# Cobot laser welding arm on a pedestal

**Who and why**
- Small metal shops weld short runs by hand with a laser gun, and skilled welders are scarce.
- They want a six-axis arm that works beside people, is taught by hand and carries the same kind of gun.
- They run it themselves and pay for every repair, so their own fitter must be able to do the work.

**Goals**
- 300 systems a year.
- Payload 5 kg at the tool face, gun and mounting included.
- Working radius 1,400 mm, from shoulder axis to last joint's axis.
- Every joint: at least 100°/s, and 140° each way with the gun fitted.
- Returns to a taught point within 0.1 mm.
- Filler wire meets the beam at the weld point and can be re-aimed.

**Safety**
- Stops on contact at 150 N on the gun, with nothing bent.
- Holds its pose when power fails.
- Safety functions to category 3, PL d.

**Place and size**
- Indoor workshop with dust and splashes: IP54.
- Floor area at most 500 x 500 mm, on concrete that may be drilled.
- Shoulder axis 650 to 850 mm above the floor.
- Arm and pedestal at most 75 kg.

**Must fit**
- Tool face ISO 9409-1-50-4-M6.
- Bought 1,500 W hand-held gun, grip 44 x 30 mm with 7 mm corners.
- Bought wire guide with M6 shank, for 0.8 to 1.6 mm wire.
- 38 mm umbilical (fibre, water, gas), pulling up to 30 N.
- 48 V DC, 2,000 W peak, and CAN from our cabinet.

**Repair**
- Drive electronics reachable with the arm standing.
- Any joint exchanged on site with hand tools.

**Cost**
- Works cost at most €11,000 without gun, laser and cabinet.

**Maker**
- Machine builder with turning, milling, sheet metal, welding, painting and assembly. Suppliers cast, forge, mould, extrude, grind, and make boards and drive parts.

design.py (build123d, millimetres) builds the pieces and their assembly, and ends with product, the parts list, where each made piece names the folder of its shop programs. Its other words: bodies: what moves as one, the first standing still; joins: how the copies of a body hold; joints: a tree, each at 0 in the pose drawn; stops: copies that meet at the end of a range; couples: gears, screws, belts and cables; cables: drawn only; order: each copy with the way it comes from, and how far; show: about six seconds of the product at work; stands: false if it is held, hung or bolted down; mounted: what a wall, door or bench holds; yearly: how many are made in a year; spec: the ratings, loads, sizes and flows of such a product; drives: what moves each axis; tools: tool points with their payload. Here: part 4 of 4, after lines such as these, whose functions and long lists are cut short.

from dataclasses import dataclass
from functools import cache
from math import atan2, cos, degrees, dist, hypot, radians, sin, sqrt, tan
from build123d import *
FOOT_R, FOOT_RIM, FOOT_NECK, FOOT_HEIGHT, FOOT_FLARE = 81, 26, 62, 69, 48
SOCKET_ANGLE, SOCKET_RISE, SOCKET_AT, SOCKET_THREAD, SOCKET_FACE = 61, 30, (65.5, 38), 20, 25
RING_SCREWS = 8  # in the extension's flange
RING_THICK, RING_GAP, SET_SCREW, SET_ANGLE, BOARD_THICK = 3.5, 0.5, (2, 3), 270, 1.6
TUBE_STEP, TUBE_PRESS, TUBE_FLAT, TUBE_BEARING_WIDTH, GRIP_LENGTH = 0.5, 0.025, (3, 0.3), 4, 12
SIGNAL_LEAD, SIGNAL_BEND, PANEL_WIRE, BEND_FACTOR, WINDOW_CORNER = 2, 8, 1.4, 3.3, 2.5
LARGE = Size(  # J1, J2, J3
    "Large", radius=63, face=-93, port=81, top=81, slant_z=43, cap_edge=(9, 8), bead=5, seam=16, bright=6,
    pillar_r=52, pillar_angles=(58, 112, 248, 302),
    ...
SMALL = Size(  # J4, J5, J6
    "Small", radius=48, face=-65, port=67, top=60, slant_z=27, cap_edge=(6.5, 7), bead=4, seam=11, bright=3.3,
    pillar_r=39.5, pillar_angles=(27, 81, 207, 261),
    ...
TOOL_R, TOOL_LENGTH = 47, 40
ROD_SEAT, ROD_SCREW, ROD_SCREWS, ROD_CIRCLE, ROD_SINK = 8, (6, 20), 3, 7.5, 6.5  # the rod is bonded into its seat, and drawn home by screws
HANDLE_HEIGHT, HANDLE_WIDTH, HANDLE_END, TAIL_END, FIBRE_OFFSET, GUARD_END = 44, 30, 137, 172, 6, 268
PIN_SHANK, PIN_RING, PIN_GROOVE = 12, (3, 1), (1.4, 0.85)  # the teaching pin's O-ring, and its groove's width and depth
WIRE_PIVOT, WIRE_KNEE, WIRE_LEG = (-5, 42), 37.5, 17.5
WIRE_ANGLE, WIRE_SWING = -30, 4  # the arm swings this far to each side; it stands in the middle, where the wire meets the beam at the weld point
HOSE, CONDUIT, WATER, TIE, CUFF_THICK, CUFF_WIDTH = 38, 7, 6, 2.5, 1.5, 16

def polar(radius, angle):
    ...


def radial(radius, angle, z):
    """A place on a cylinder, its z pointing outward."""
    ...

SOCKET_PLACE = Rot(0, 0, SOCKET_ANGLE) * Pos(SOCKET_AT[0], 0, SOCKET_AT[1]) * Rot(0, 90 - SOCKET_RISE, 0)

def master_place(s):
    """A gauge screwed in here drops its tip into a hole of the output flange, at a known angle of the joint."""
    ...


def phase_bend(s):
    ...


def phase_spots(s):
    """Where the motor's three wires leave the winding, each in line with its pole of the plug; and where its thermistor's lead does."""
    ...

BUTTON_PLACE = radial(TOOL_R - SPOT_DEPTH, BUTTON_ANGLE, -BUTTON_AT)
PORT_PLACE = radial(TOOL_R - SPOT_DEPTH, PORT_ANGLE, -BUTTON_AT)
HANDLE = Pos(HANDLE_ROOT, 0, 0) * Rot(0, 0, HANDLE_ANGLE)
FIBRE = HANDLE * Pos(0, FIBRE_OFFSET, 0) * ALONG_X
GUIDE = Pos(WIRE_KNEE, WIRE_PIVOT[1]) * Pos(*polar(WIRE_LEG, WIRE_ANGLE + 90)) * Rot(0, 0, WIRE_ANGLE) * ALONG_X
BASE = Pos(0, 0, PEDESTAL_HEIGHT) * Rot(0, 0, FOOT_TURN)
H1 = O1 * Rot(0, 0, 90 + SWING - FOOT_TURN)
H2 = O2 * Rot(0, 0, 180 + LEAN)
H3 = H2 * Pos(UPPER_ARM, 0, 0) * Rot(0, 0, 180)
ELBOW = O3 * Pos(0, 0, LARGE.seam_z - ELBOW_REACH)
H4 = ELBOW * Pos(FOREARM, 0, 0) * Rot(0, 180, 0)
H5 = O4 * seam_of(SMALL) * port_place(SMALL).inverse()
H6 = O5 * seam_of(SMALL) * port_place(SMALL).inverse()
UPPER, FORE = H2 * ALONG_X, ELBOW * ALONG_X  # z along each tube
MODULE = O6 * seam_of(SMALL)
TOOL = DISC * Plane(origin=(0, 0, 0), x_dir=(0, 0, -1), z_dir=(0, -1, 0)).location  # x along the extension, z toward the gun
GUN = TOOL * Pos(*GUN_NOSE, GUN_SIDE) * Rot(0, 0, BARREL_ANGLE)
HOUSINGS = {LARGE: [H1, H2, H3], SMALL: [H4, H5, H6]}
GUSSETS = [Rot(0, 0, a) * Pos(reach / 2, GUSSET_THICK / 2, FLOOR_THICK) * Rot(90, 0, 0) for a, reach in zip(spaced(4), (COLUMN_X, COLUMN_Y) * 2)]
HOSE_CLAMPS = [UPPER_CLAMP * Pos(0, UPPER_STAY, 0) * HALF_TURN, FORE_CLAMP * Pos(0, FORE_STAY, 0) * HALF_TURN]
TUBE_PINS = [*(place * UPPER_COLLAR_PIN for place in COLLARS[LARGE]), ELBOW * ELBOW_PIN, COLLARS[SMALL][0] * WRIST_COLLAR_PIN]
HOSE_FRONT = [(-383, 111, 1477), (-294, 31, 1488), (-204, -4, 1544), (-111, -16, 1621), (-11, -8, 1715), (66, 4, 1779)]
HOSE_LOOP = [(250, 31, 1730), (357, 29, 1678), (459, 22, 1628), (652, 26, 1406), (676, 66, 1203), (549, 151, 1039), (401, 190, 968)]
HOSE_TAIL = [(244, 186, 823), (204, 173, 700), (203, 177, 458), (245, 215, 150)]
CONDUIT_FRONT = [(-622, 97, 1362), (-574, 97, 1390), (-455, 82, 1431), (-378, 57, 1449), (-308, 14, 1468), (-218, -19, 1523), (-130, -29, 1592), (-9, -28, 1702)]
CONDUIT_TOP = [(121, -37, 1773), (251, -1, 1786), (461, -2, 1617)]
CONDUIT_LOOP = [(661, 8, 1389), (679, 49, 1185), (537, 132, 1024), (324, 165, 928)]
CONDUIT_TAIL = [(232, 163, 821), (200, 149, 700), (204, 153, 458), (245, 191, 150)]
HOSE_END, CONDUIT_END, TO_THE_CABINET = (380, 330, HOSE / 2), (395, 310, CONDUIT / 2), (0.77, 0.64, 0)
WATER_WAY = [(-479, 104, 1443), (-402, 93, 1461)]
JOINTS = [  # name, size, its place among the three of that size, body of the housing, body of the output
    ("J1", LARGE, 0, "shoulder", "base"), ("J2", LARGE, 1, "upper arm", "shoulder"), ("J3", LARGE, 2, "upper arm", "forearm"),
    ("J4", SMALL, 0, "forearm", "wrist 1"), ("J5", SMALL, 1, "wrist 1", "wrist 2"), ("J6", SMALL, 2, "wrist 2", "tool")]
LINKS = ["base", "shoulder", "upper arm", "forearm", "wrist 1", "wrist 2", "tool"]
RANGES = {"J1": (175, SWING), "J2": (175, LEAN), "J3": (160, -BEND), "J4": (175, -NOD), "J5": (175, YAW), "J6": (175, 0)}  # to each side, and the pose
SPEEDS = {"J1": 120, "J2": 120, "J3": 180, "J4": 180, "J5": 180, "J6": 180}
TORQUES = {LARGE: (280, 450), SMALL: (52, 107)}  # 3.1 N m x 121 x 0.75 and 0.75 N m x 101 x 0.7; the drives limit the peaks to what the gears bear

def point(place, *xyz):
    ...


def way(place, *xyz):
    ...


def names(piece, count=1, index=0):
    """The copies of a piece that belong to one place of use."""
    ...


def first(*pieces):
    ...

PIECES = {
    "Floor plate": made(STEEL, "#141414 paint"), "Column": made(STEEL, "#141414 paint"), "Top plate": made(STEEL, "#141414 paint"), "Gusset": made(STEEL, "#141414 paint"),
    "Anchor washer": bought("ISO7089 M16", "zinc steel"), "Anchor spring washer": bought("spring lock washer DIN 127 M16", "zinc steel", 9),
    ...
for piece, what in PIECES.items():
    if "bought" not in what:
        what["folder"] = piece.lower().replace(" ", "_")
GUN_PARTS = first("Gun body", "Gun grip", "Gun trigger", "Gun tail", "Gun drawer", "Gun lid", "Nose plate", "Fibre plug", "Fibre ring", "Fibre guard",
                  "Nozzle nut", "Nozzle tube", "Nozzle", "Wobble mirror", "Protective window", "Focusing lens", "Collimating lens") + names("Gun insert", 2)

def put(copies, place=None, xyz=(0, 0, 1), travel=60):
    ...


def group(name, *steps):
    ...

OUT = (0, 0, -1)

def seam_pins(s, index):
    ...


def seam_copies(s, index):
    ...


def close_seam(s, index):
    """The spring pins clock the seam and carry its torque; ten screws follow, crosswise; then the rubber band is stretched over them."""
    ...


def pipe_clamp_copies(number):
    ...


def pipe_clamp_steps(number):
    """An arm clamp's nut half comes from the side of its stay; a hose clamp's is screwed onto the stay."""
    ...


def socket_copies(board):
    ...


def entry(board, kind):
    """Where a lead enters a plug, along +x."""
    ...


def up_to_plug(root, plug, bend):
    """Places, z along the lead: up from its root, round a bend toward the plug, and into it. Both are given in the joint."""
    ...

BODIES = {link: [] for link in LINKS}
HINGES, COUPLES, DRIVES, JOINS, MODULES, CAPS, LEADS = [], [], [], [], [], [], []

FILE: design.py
for number, (name, s, index, case, output) in enumerate(JOINTS):
    H = HOUSINGS[s][index]
    of = lambda *pieces, count=1: [copy for piece in pieces for copy in names(f"{s.name} {piece}", count, index)]
    inner_rings, outer_rings, set_screws = (of(piece, count=2) for piece in ("bearing inner ring", "bearing outer ring", "set screw"))
    sockets = socket_copies(number)
    grip = first("Elbow harness grip") if name == "J3" else of("harness grip")
    master = of("master screw") if s is SMALL else [f"Large master screw-{index}" if index else "Master plug-1"]
    gear = of("circular spline", "output bearing outer ring", "output bearing inner ring", "flexspline")
    motor_body = f"{name} rotor"

    BODIES[case] += [*of("housing", "cap", "gasket", "front plate", "rear plate", "heat sink", "drive board", "output bearing outer ring", "circular spline", "stator", "stator key",
                         "shaft seal", "face O-ring", "output seal", "wave spring", "shim", "brake", "encoder reader", "tube bearing outer ring"), *outer_rings, *sockets, *master,
                     *of("gear screw", count=s.gear_screws), *of("reader screw", count=3), *of("gap pad"),
                     *of("rear screw", "sink screw", "cap pillar", "brake screw", "cap washer", "cap screw", count=4)]
    BODIES[output] += [*of("flange", "cable tube", "output bearing inner ring", "flexspline", "output encoder ring", "tube bearing inner ring", "nose seal", "pilot O-ring",
                           "grommet"), *grip, set_screws[1], *of("flange screw", count=RING_SCREWS), *seam_copies(s, index)]
    BODIES[motor_body] = [*of("shaft", "rotor", "wave generator", "circlip", "brake disc", "motor encoder ring"), *inner_rings, set_screws[0]]

    reach, pose = RANGES[name]  # the joint's own range; the controller keeps the links, the gun and the umbilical clear of each other
    HINGES += [{"name": name, "type": "hinge", "on": LINKS[number], "moves": LINKS[number + 1], "at": point(H), "axis": way(H), "range": [round(-reach - pose, 1), round(reach - pose, 1)]},
               {"name": motor_body, "type": "hinge", "on": case, "moves": motor_body, "at": point(H), "axis": way(H)}]
    COUPLES.append({"follows": motor_body, "drive": name, "ratio": s.ratio if case == LINKS[number + 1] else -s.ratio, "between": of("wave generator", "flexspline"), "unit": True})
    DRIVES.append({"joint": name, "by": of("stator", "rotor"), "rated": TORQUES[s][0], "peak": TORQUES[s][1], "speed": SPEEDS[name], "brake": True})

    JOINS += [[*of(a, b), how] for a, b, how in (
        ("stator", "housing", "glue"), ("stator key", "housing", "press"), ("rotor", "shaft", "glue"), ("cable tube", "flange", "press"), ("grommet", "cable tube", "press"),
        ("tube bearing inner ring", "cable tube", "press"), ("tube bearing outer ring", "heat sink", "press"),
        ("shaft seal", "front plate", "press"), ("nose seal", "flange", "press"), ("output seal", "housing", "press"),
        ("gasket", "housing", "glue"), ("gap pad", "heat sink", "glue"), ("band", "flange", "snap"))]
    JOINS += [[ring, *of("shaft"), "press"] for ring in inner_rings] + [[copy, *of("drive board"), "solder"] for copy in sockets]
    JOINS += [[*grip, *of("cable tube"), "press"]] + [[pin, *of("flange"), "press"] for pin in seam_pins(s, index)]

    MODULES.append([  # the gear goes in greased; its teeth, like the bearings' balls and rollers, are not drawn
        group(f"{name} shaft", put(of("shaft")), put(of("rotor"), H), put([inner_rings[0], outer_rings[0]], H, OUT), put([inner_rings[1], outer_rings[1]], H)),
        group(f"{name} output", put(of("flange")), put(of("cable tube"), H), put(of("nose seal"), H, travel=160), put(grip, H, OUT),
              {"put": of("pilot O-ring"), "in_place": "opened"}),
        group(f"{name} board", put(of("drive board")), put(sockets, H, travel=20)),
        group(name, put(of("housing")), put(of("stator key"), H, (1, 0, 0)), put(of("stator"), H, OUT, 130), put(of("rear plate"), H, travel=80),
              put(of("rear screw", count=4), H, travel=80), put(of("shim"), H, OUT, 130), put(of("wave spring"), H, OUT, 130),
              put([f"@{name} shaft"], H, OUT, 160), put(of("front plate"), H, OUT, 90), put(of("shaft seal"), H, OUT, 80), put(of("face O-ring"), H, OUT, 80),
              put(of("wave generator"), H, OUT, 80), put(of("circlip"), H, OUT, 80),
              put(gear, H, OUT, 80), put(of("gear screw", count=s.gear_screws), H, OUT, 90), put(of("brake", "brake disc"), H), put(of("brake screw", count=4), H),
              put(of("motor encoder ring"), H), put(set_screws[:1], H * radial(0, SET_ANGLE, 0), travel=20), put(of("encoder reader"), H), put(of("reader screw", count=3), H),
              put(of("output seal"), H, OUT, 30), put([f"@{name} output"], H, OUT, 180), put(of("flange screw", count=RING_SCREWS), H, OUT),
              put(of("output encoder ring"), H), put(set_screws[1:], H * radial(0, SET_ANGLE, 0), travel=20), put(of("heat sink"), H), put(of("sink screw", count=4), H),
              put(of("tube bearing inner ring", "tube bearing outer ring"), H), put(of("grommet"), H), put(of("gap pad"), H),
              put([f"@{name} board"], H), put(of("cap pillar", count=4), H), put(master, H * master_place(s), travel=10))])
    CAPS += [put(of("gasket"), H, travel=80), put(of("cap"), H, travel=80), put(of("cap washer", count=4), H, travel=20), put(of("cap screw", count=4), H, travel=20)]

    # the motor's three wires and its thermistor's lead, the brake's lead and the encoders' lead, each to its socket
    plug = lambda kind: H.inverse() * entry(number, kind)
    lead = lambda diameter, finish, stops: {"d": diameter, "finish": finish, "through": [[case, point(H * p), way(H * p)] for p in stops]}
    *phases, sensor = [(*spot, s.stack_end + s.turns) for spot in phase_spots(s)]
    for root, (_, pole), colour in zip(phases, s.motor_plug.pins, ("red", "white", "black")):
        LEADS.append(lead(s.phase, f"{colour} plastic", up_to_plug(root, plug("motor") * Pos(0, pole), phase_bend(s))))
    LEADS.append(lead(PANEL_WIRE, "grey plastic", up_to_plug(sensor, plug("thermistor"), round(BEND_FACTOR * PANEL_WIRE))))
    for kind, (angle, _), start in (("brake", s.brake_lead, s.brake_end), ("encoder", s.encoder_lead, s.reader_z + BOARD_THICK)):
        LEADS.append(lead(SIGNAL_LEAD, "grey plastic", up_to_plug((*polar(s.signal_r, angle), start), plug(kind), SIGNAL_BEND)))

BODIES["upper arm"] += [*names("Upper collar", 2), *first("Upper tube", "Short stay"), *names("Tube pin", 2), *seam_copies(LARGE, 3), *seam_copies(LARGE, 4),
                        *(copy for number in (0, 2) for part in pipe_clamp_copies(number) for copy in part)]
BODIES["forearm"] += [*first("Elbow", "Forearm tube", "Wrist collar", "Trim ring", "Long stay", "Stay foot", "Stay nut"), *names("Tube pin", 2, 1), *seam_copies(SMALL, 3),
                      *(copy for number in (1, 3) for part in pipe_clamp_copies(number) for copy in part)]
TOOL_PLUGS, DOWELS = socket_copies(len(JOINTS)), first("Extension dowel", "Clocking dowel")
BODIES["tool"] += [*first("Tool body", "Tool board", "Teach button", "Button lens", "Tool socket", "Adapter", "Adapter dowel", "Extension flange", "Extension rod",
                          "Clamp back", "Clamp cover", "Stop pin", "Rod dowel", "Wire arm screw", "Wire arm washer"),
                   *TOOL_PLUGS, *GUN_PARTS, *DOWELS, *names("Tool board pillar", 4), *names("Tool board screw", 4), *names("Adapter screw", 4),
                   *names("Extension screw", RING_SCREWS), *names("Rod screw", ROD_SCREWS), *names("Lap screw", 2), *names("Lap dowel", 2), *names("Clamp screw", 2)]
BODIES["wire guide"] = first("Wire arm", "Guide stem", "Guide barrel", "Guide nut", "Guide sleeve", "Guide chuck")
BODIES["teaching pin"] = first("Teaching pin", "Pin O-ring")
HINGES += [{"name": "wire aim", "type": "hinge", "on": "tool", "moves": "wire guide", "at": point(GUN, *WIRE_PIVOT, 0), "axis": way(GUN),
            "range": [-WIRE_SWING, WIRE_SWING], "holds_by": first("Wire arm washer", "Wire arm")},
           {"name": "teaching pin", "type": "slide", "on": "tool", "moves": "teaching pin", "at": point(GUN), "axis": way(GUN, 1, 0, 0),
            "range": [0, PIN_SHANK + 3], "loose": True, "holds_by": first("Pin O-ring", "Nozzle")}]
STOPS = [{"joint": "wire aim", "at": side * WIRE_SWING, "between": first("Wire arm", "Nose plate")} for side in (-1, 1)]

JOINS += [  # the pedestal is MIG welded; the arm tubes are bonded with epoxy, and their pins go in wet with it; dowels, the extension rod and the long stay take retaining compound
    [*names("Column", 2), "weld"], *([half, plate, "weld"] for half in names("Column", 2) for plate in first("Floor plate", "Top plate")),
    *([gusset_copy, other, "weld"] for gusset_copy, half in zip(names("Gusset", 4), (1, 1, 2, 2)) for other in (f"Column-{half}", "Floor plate-1")),
    *([copy, "Top plate-1", "glue"] for copy in names("Foot dowel", 2)),
    *([copy, "Upper tube-1", "glue"] for copy in names("Upper collar", 2)),
    *([copy, cup, "snap" if "band" in copy else "press"] for s, index, cup in ((LARGE, 3, "Upper collar-1"), (LARGE, 4, "Upper collar-2"), (SMALL, 3, "Wrist collar-1"))
      for copy in seam_copies(s, index) if "screw" not in copy),
    *([pin, other, "press"] for pin, other in zip(names("Tube pin", 4), [*names("Upper collar", 2), *first("Elbow", "Wrist collar")])),
    [*first("Forearm tube", "Elbow"), "glue"], [*first("Forearm tube", "Wrist collar"), "glue"], [*first("Trim ring", "Wrist collar"), "glue"],
    *([copy, "Tool board-1", "solder"] for copy in TOOL_PLUGS),
    *([copy, "Adapter-1", "glue"] for copy in ["Adapter dowel-1", *DOWELS]), [*first("Stop pin", "Clamp back"), "glue"], [*first("Long stay", "Stay foot"), "glue"],
    *([copy, "Extension flange-1", "glue"] for copy in first("Rod dowel", "Extension rod")), *([copy, "Clamp back-1", "glue"] for copy in names("Lap dowel", 2)),
    *([liner, "Upper tube-1", "clamp"] for liner in names("Upper clamp liner", 2)), *([liner, "Forearm tube-1", "clamp"] for liner in names("Forearm clamp liner", 2))]

# Blackened and zinc-plated socket screws are of class 12.9, countersunk ones 10.9. All screws in metal and both stays take medium thread locker.
# The faces that the gear screws and the flange screws clamp are degreased.
# Torques: flange screws M8 37 and M4 4.5 N m, gear screws M5 9 and M3 1.6, seam screws M4 3 and M3 1.1, brake and rear plate 1.1, heat sink 0.6, reader 0.5,
# encoder set screws 0.05, master screws 0.6, foot bolts 20, stay foot 12, rod screws 10, lap screws 6, wire arm 7, gun clamp 2, caps 0.4.
ORDER = [
    put(first("Floor plate")), *(put([half], BASE) for half in names("Column", 2)), *(put([copy], place, (1, 1, 0)) for copy, place in zip(names("Gusset", 4), GUSSETS)),
    put(first("Top plate"), BASE), put(names("Anchor washer", 4), BASE), put(names("Anchor spring washer", 4), BASE), put(names("Anchor screw", 4), BASE, travel=80),
    put(names("Foot dowel", 2), BASE), put(first("Foot"), BASE), put(names("Foot bolt", 4), BASE, travel=100), put(first("Base socket"), BASE * SOCKET_PLACE),
    *MODULES[0], put(["@J1"], H1), *close_seam(LARGE, 0),
    *MODULES[1], put(["@J2"], H2), *close_seam(LARGE, 1),
    group("upper tube", put(first("Upper tube")), put(["Upper collar-1"], UPPER, OUT), put(["Upper collar-2"], UPPER), put(names("Tube pin", 2), TUBE_PINS[0], travel=15)),
    put(["@upper tube"], UPPER), *close_seam(LARGE, 3),
    *MODULES[2], put(["@J3"], UPPER), *close_seam(LARGE, 4),
    group("forearm tube", put(first("Elbow")), put(first("Forearm tube"), FORE), put(first("Wrist collar"), FORE), put(first("Trim ring"), FORE),
          put(names("Tube pin", 2, 1), TUBE_PINS[2], travel=15)),
    put(["@forearm tube"], H3, OUT), *close_seam(LARGE, 2),
    *MODULES[3], put(["@J4"], FORE), *close_seam(SMALL, 3),
    *MODULES[4], put(["@J5"], H4, OUT), *close_seam(SMALL, 0),
    *MODULES[5], put(["@J6"], H5, OUT), *close_seam(SMALL, 1),
    group("tool board", put(first("Tool board")), put(TOOL_PLUGS, MODULE, travel=20)),
    group("tool module", put(first("Tool body")), put(first("Teach button", "Button lens"), MODULE * BUTTON_PLACE), put(first("Tool socket"), MODULE * PORT_PLACE),
          put(names("Tool board pillar", 4), MODULE), put(["@tool board"], MODULE), put(names("Tool board screw", 4), MODULE)),
    put(["@tool module"], H6, OUT), *close_seam(SMALL, 2), *CAPS,
    group("adapter", put(first("Adapter")), put(first("Adapter dowel"), MODULE), put(DOWELS, MODULE, OUT)),
    put(["@adapter"], MODULE, OUT), put(names("Adapter screw", 4), MODULE, OUT),
    group("extension", put(first("Extension flange")), put(first("Rod dowel"), MODULE, OUT), put(first("Extension rod"), MODULE, OUT), put(names("Rod screw", ROD_SCREWS), MODULE)),
    put(["@extension"], MODULE, OUT), put(names("Extension screw", RING_SCREWS), MODULE, OUT),
    group("clamp back", put(first("Clamp back")), put(names("Lap dowel", 2), TOOL, OUT), put(first("Stop pin"), TOOL)),
    put(["@clamp back"], TOOL), put(names("Lap screw", 2), TOOL, OUT),
    put(GUN_PARTS, TOOL), put(first("Clamp cover"), TOOL), put(names("Clamp screw", 2), TOOL),
    group("wire guide", put(first("Wire arm")), put(first("Guide stem", "Guide barrel"), GUN * GUIDE, OUT, 100),
          *(put(first(piece), GUN * GUIDE, travel=90) for piece in ("Guide nut", "Guide sleeve", "Guide chuck"))),
    put(first("Wire arm washer"), TOOL), put(["@wire guide"], TOOL), put(first("Wire arm screw"), TOOL),
    group("teaching pin", put(first("Teaching pin")), {"put": first("Pin O-ring"), "in_place": "opened"}), put(["@teaching pin"], GUN, (1, 0, 0), PIN_SHANK + 3),
    *pipe_clamp_steps(0), put(first("Short stay"), UPPER, (0, 1, 0)), *pipe_clamp_steps(2),
    *pipe_clamp_steps(1), group("stay", put(first("Long stay")), put(first("Stay foot"), FORE, (0, -1, 0)), put(first("Stay nut"), FORE, (0, 1, 0))),
    put(["@stay"], FORE, (0, 1, 0)), *pipe_clamp_steps(3)]


# ---------------------------------------------------------------- cables
def stop(body, place, xyz, heading):
    return [body, point(place, *xyz), way(place, *heading)]


def reverse(stops):
    return [[body, at, [-v for v in heading]] for body, at, heading in stops[::-1]]


def bus_tail(number, kind, root, bend):
    """From a bus socket to where its five thin wires, a flat lead, enter the harness's braid."""
    name, s, index, case, output = JOINTS[number]
    H = HOUSINGS[s][index]
    return reverse([[case, point(H * p), way(H * p)] for p in up_to_plug((*root, 0), H.inverse() * entry(number, kind), bend)[1:]])

def down_the_tube(number, bus, kind="tube"):
    """From a drive board's socket through the joint's hollow centre, where it twists, to the grip in the output flange."""
    name, s, index, case, output = JOINTS[number]
    H, mouth, bend, drop = HOUSINGS[s][index], entry(number, kind), (SMALL if kind == "branch" else s).harness_bend, s.tube_bore / 2 - 1
    power_tail = [stop(case, mouth, (0, 0, 0), (-1, 0, 0)), stop(case, mouth, (-bend, 0, -bend), OUT)]
    return [*(bus_tail(number, "tube bus", polar(drop, s.tube_angles[1]), s.tube_r + 3 - drop) if bus else power_tail), stop(case, H, (0, 0, 0), OUT),
            stop(output, H, (0, 0, s.cup_floor + GRIP_LENGTH), OUT), stop(output, H, (0, 0, s.cup_floor + GRIP_LENGTH - 3), OUT)]


def out_of_the_port(number, bus, run=0):
    """From a drive board's socket down past the heat sink and through the window into the port; run: on along an arm's tube."""
    name, s, index, case, output = JOINTS[number]
    H, level, bend = HOUSINGS[s][index], s.board_top + s.plug.height / 2, s.harness_bend
    power_tail = [stop(case, entry(number, "port"), (0, 0, 0), (-1, 0, 0)), stop(case, H, (s.harness_r, 0, level - bend), OUT)]
    return [*(bus_tail(number, "port bus", s.port_bus[0], round(BEND_FACTOR * PANEL_WIRE)) if bus else power_tail),
            stop(case, H, (s.harness_r + bend / 2, 0, level - bend * (1 + sin(radians(60)))), (sin(radians(60)), 0, -0.5)),
            *([stop(case, H, (s.port + run, 0, 0), (1, 0, 0))] if run else [])]


def into_tool_plug(kind, aside=0):
    return stop("tool", entry(len(JOINTS), kind), (0, aside, 0), (1, 0, 0))


def service_loop(bus):
    """One turn inside the tool module, so that it can be drawn off to reach the plugs."""
    turn = [stop("tool", MODULE * Rot(0, 0, angle), (radius, 0, z), (outward, 1, fall)) for angle, radius, z, outward, fall in SERVICE_LOOP]
    return [*turn, into_tool_plug("bus" if bus else "harness")]


def harness_lengths(bus):
    """From the base socket to the tool board: the size of each length, and the way of its power wires or its bus lead."""
    foot = [stop("base", BASE, (0, 0, FOOT_NECK - 10), OUT), stop("base", BASE * Rot(0, 0, SOCKET_ANGLE), (27, 0, 24), (1, 0, 0)),
            stop("base", BASE * SOCKET_PLACE, (0, 0, -14), (0, 0, 1))]
    elbow = [stop("forearm", ELBOW, (0, 0, 50), OUT), stop("forearm", ELBOW, (50, 0, 0), (1, 0, 0))]
    return [(LARGE, down_the_tube(0, bus) + foot),
            (LARGE, out_of_the_port(0, bus) + reverse(down_the_tube(1, bus))),
            (LARGE, out_of_the_port(1, bus, 50) + reverse(out_of_the_port(2, bus, 50))),
            (SMALL, down_the_tube(2, bus, "branch") + elbow + reverse(out_of_the_port(3, bus, 40))),
            *((SMALL, down_the_tube(number, bus) + reverse(out_of_the_port(number + 1, bus))) for number in (3, 4)),
            (SMALL, down_the_tube(5, bus) + service_loop(bus))]


def tangent(points, k):
    return (Vector(points[min(k + 1, len(points) - 1)]) - Vector(points[max(k - 1, 0)])).normalized()


def hanging(*stretches):
    """Stops through points on bodies, each heading from its neighbour before to the one after, unless a clamp gives its heading."""
    stops = [[body, *(p if isinstance(p[0], list) else [list(p), None])] for body, points in stretches for p in points]
    line = [at for body, at, heading in stops]
    return [[body, at, heading or [round(v, 4) for v in tangent(line, k)]] for k, (body, at, heading) in enumerate(stops)]


def held(place, xyz=(0, 0, 0), heading=(0, 0, 1)):
    return [point(place, *xyz), way(place, *heading)]


def cable(diameter, finish, stops):
    return {"d": diameter, "finish": finish, "through": stops}


# Each length of the harness is two power wires (4 mm2 up to J3, 1.5 mm2 beyond) and a bus lead of three supply wires and a twisted pair, loose in one braid.
# The braid is drawn as one cable up to the power plug, and the bus lead along its middle
# It is threaded with its plugs on, one behind the other; the slit grommets go round it afterwards.
# A joint's leads end at the edge of their winding, coil or reader.
SERVICE_LOOP = [(10, 12, 2, 2.2, -1.2), (70, 29, -3, 0.1, 0), (160, 30, -4, 0, 0), (250, 30, -5, 0, -0.05), (340, 29, -9, -0.1, -0.12)]  # angle, radius, height, heading
HARNESS = [
    *(cable(s.harness, "black rubber", stops) for s, stops in harness_lengths(False)), *(cable(PANEL_WIRE, "blue plastic", stops) for _, stops in harness_lengths(True)),
    *(cable(PANEL_WIRE, f"{colour} plastic", [stop("tool", MODULE * place, (-2.5, side * PANEL_WIRE, -14), OUT), into_tool_plug(kind, -side * PANEL_WIRE)])
      for kind, place in (("button", BUTTON_PLACE), ("port", PORT_PLACE)) for side, colour in ((-1, "brown"), (1, "blue")))]
CUFFS = [(body, Plane(origin=line[k], z_dir=tangent(line, k)).location) for body, line, k in (("forearm", HOSE_FRONT, 1), ("forearm", HOSE_FRONT, 4), ("upper arm", HOSE_LOOP, 5))]
TIE_LOOP = Plane(origin=CONDUIT_FRONT[1], z_dir=tangent(CONDUIT_FRONT, 1)).location
# The umbilical's loops hang free between gun, clamps and floor; their points ride on the nearest link
DRESS = [
    cable(HOSE, "black fabric", hanging(("tool", [held(GUN * FIBRE, (0, -6, GUARD_END))]), ("forearm", [*HOSE_FRONT, held(HOSE_CLAMPS[1], heading=OUT), *HOSE_LOOP[:3]]),
                                        ("upper arm", [*HOSE_LOOP[3:], held(HOSE_CLAMPS[0], heading=OUT)]), ("shoulder", HOSE_TAIL),
                                        ("base", [[list(HOSE_END), list(TO_THE_CABINET)]]))),
    cable(CONDUIT, "black plastic", hanging(("wire guide", [held(GUN * GUIDE, (0, 0, -54), OUT)]), ("tool", CONDUIT_FRONT[:2]), ("forearm", [*CONDUIT_FRONT[2:], *CONDUIT_TOP]),
                                            ("upper arm", CONDUIT_LOOP), ("shoulder", CONDUIT_TAIL), ("base", [[list(CONDUIT_END), list(TO_THE_CABINET)]]))),
    cable(WATER, "#1446d2 plastic", hanging(("tool", [held(GUN * FIBRE, (-13, -2, 210)), held(GUN * FIBRE, (-12, -12, GUARD_END + 4))]))),
    cable(WATER, "#1446d2 plastic", hanging(("tool", [held(GUN * HANDLE, (TAIL_END, -16, 5), (1, 0, 0)), *WATER_WAY]))),
    cable(WATER, "black rubber", hanging(("tool", [held(GUN * HANDLE, (TAIL_END, -12, -6), (1, 0, 0)), held(GUN * FIBRE, (4, -15, GUARD_END + 4))]))),
    # three hook-and-loop cuffs close the umbilical's sleeve, and a cable tie hangs the wire conduit under the gun; drawn as short cables
    *(cable(HOSE + 2 * CUFF_THICK, "black fabric", [stop(body, cuff, (0, 0, side * CUFF_WIDTH / 2), (0, 0, 1)) for side in (-1, 1)]) for body, cuff in CUFFS),
    cable(CONDUIT + 2 * TIE, "black plastic", [stop("tool", TIE_LOOP, (0, 0, side * TIE), (0, 0, 1)) for side in (-1, 1)]),
    cable(TIE, "black plastic", hanging(("tool", [point(GUN * HANDLE, TAIL_END - 8, -23, 0), CONDUIT_FRONT[1]])))]

# ---------------------------------------------------------------- the job: a straight seam of 240 mm at each of two stations
STATIONS = [  # taught points, J1 to J6: over the seam's start, four along the seam, over its end
    [(-89.9, -31.9, 8.5, -22.2, 9.4, -8.5), (-89.9, -33.0, 1.6, -30.2, 9.4, -8.5), (-87.7, -25.6, -4.9, -29.0, 11.3, -9.5),
     (-84.7, -17.8, -10.6, -26.5, 14.0, -11.0), (-80.5, -9.3, -15.5, -22.0, 17.8, -13.2), (-80.5, -9.1, -7.8, -14.1, 17.8, -13.2)],
    [(87.2, -35.3, 11.8, -22.8, -20.2, 6.0), (87.2, -36.4, 4.9, -30.7, -20.2, 6.0), (84.8, -30.3, -0.9, -30.2, -22.3, 7.1),
     (81.8, -24.4, -5.9, -28.8, -25.1, 8.5), (77.8, -18.6, -10.1, -26.6, -28.6, 10.5), (77.8, -17.9, -2.7, -18.5, -28.6, 10.5)]]


def move(angles, seconds, **how):
    return {"move": dict(zip(RANGES, angles)), "seconds": seconds, **how}


def weld(taught, approach):
    over_start, start, *seam, over_end = taught
    return [move(over_start, approach), move(start, 0.3), *(move(angles, 0.4, steady=True) for angles in seam), move(over_end, 0.3)]


product = {
    "name": "Cobot laser welding arm, 5 kg, 1400 mm, on a pedestal",
    "yearly": 300,
    "pieces": PIECES,
    "bodies": BODIES,
    "joins": JOINS,
    "joints": HINGES,
    "stops": STOPS,
    "couples": COUPLES,
    "drives": DRIVES,
    "tools": [{"on": "Tool body-1", "at": point(MODULE, 0, 0, -TOOL_LENGTH), "payload_kg": 5}],
    # Supply: four 48 V DC lines with a common return, and CAN, from the controller's cabinet to the base socket; the harness chains them from board to board.
    #   Power, 30 A slow fuse, 2,000 W peak: the motor bridges. J3's board fuses the wrist's thin harness at 15 A. The controller keeps the sum of all axes within it.
    #   Torque, 1 A fuse: each board's 12 V converter, which feeds only the gate drivers; a capacitor keeps them alive for 70 ms after the line is cut.
    #   Brakes, 2 A fuse: the six coils with their switches, and nothing else.
    #   Logic, 2 A fuse: each board's two 3.3 V converters, one for each channel; and the tool board.
    # Channels: on each board the controller reads the motor's encoder and the phase currents, and drives bridge and brake. A monitor of another type, with its own converter,
    #   clock, current amplifiers and CAN transceiver, reads the output's encoder, and can cut gate drivers and brake by itself. Each signs and counts its own messages;
    #   the cabinet's two-channel safety controller compares them for position, speed and force, and stops the arm when they differ or one is late (category 3).
    # Stop, of category 1: the button or the safety controller opens the laser's interlock at once, and the drives halt the arm on its path. Once it stands, or after 0.5 s,
    #   both channels cut Brakes; 0.1 s later one cuts Torque and the other Power, so that the motors hold until the brakes are shut, and then no bridge can switch.
    #   When the mains fail, Brakes is cut at once, and the cabinet's buffer feeds the other lines for those 0.1 s.
    #   The braking resistor stays on the arm's side of the contactor, and holds the rail under 54 V.
    # Release: a key switch with a hold-to-run button feeds Brakes alone, from the logic supply, and the pendant picks the joint: the arm moves by hand without drive power.
    # Motors: J1 to J3 22 A rated and 35 A peak, J4 to J6 5 and 11 A, by three wires to the motor socket of their own board.
    #   The winding's thermistor has a lead to its own socket. A second thermistor lies by the bridge; the drive holds its torque down from 110 C in the winding or 90 C on the board.
    # Brakes: 48 V coils between a switch of each channel, both read back, held at half voltage, by a lead to the brake socket.
    #   Cut off, a coil's current passes a 58 V suppressor and dies in under 10 ms; the brake is shut in about 20 ms.
    # Encoders: by one lead to the encoder socket, with five wires for each channel.
    # Each drive board's status lamp is for service, and shows only with the cap off.
    # Tool board: a fuse, 48 V to 24 V 0.5 A for the tool socket and the button's lamp, 3.3 V for its contact; their 6 and 4 wires are drawn as two each
    # Gun: fibre, cooling water, shielding gas and its control cable come from the laser's cabinet in the umbilical; filler wire comes in the conduit.
    "cables": HARNESS + LEADS + DRESS,
    "order": ORDER,
    "show": [*weld(STATIONS[0], 1.2), *weld(STATIONS[1], 2.2), move([0] * 6, 1.1)],
    "stands": False,
    "mounted": ["Floor plate-1", *names("Anchor screw", 4)],
    "spec": {"grams": 63000, "volts": 48, "watts": 2000, "ip": 54,  # the mass is an estimate: arm 32 kg, pedestal 27 kg, gun and fittings 4 kg
             "loads": [{"on": "Hose clamp nut half-2", "newtons": 30, "way": way(FORE)},  # the umbilical's pull
                       {"on": "Gun body-1", "newtons": 150, "way": way(TOOL)}]},  # the force at which the arm stops on contact
}
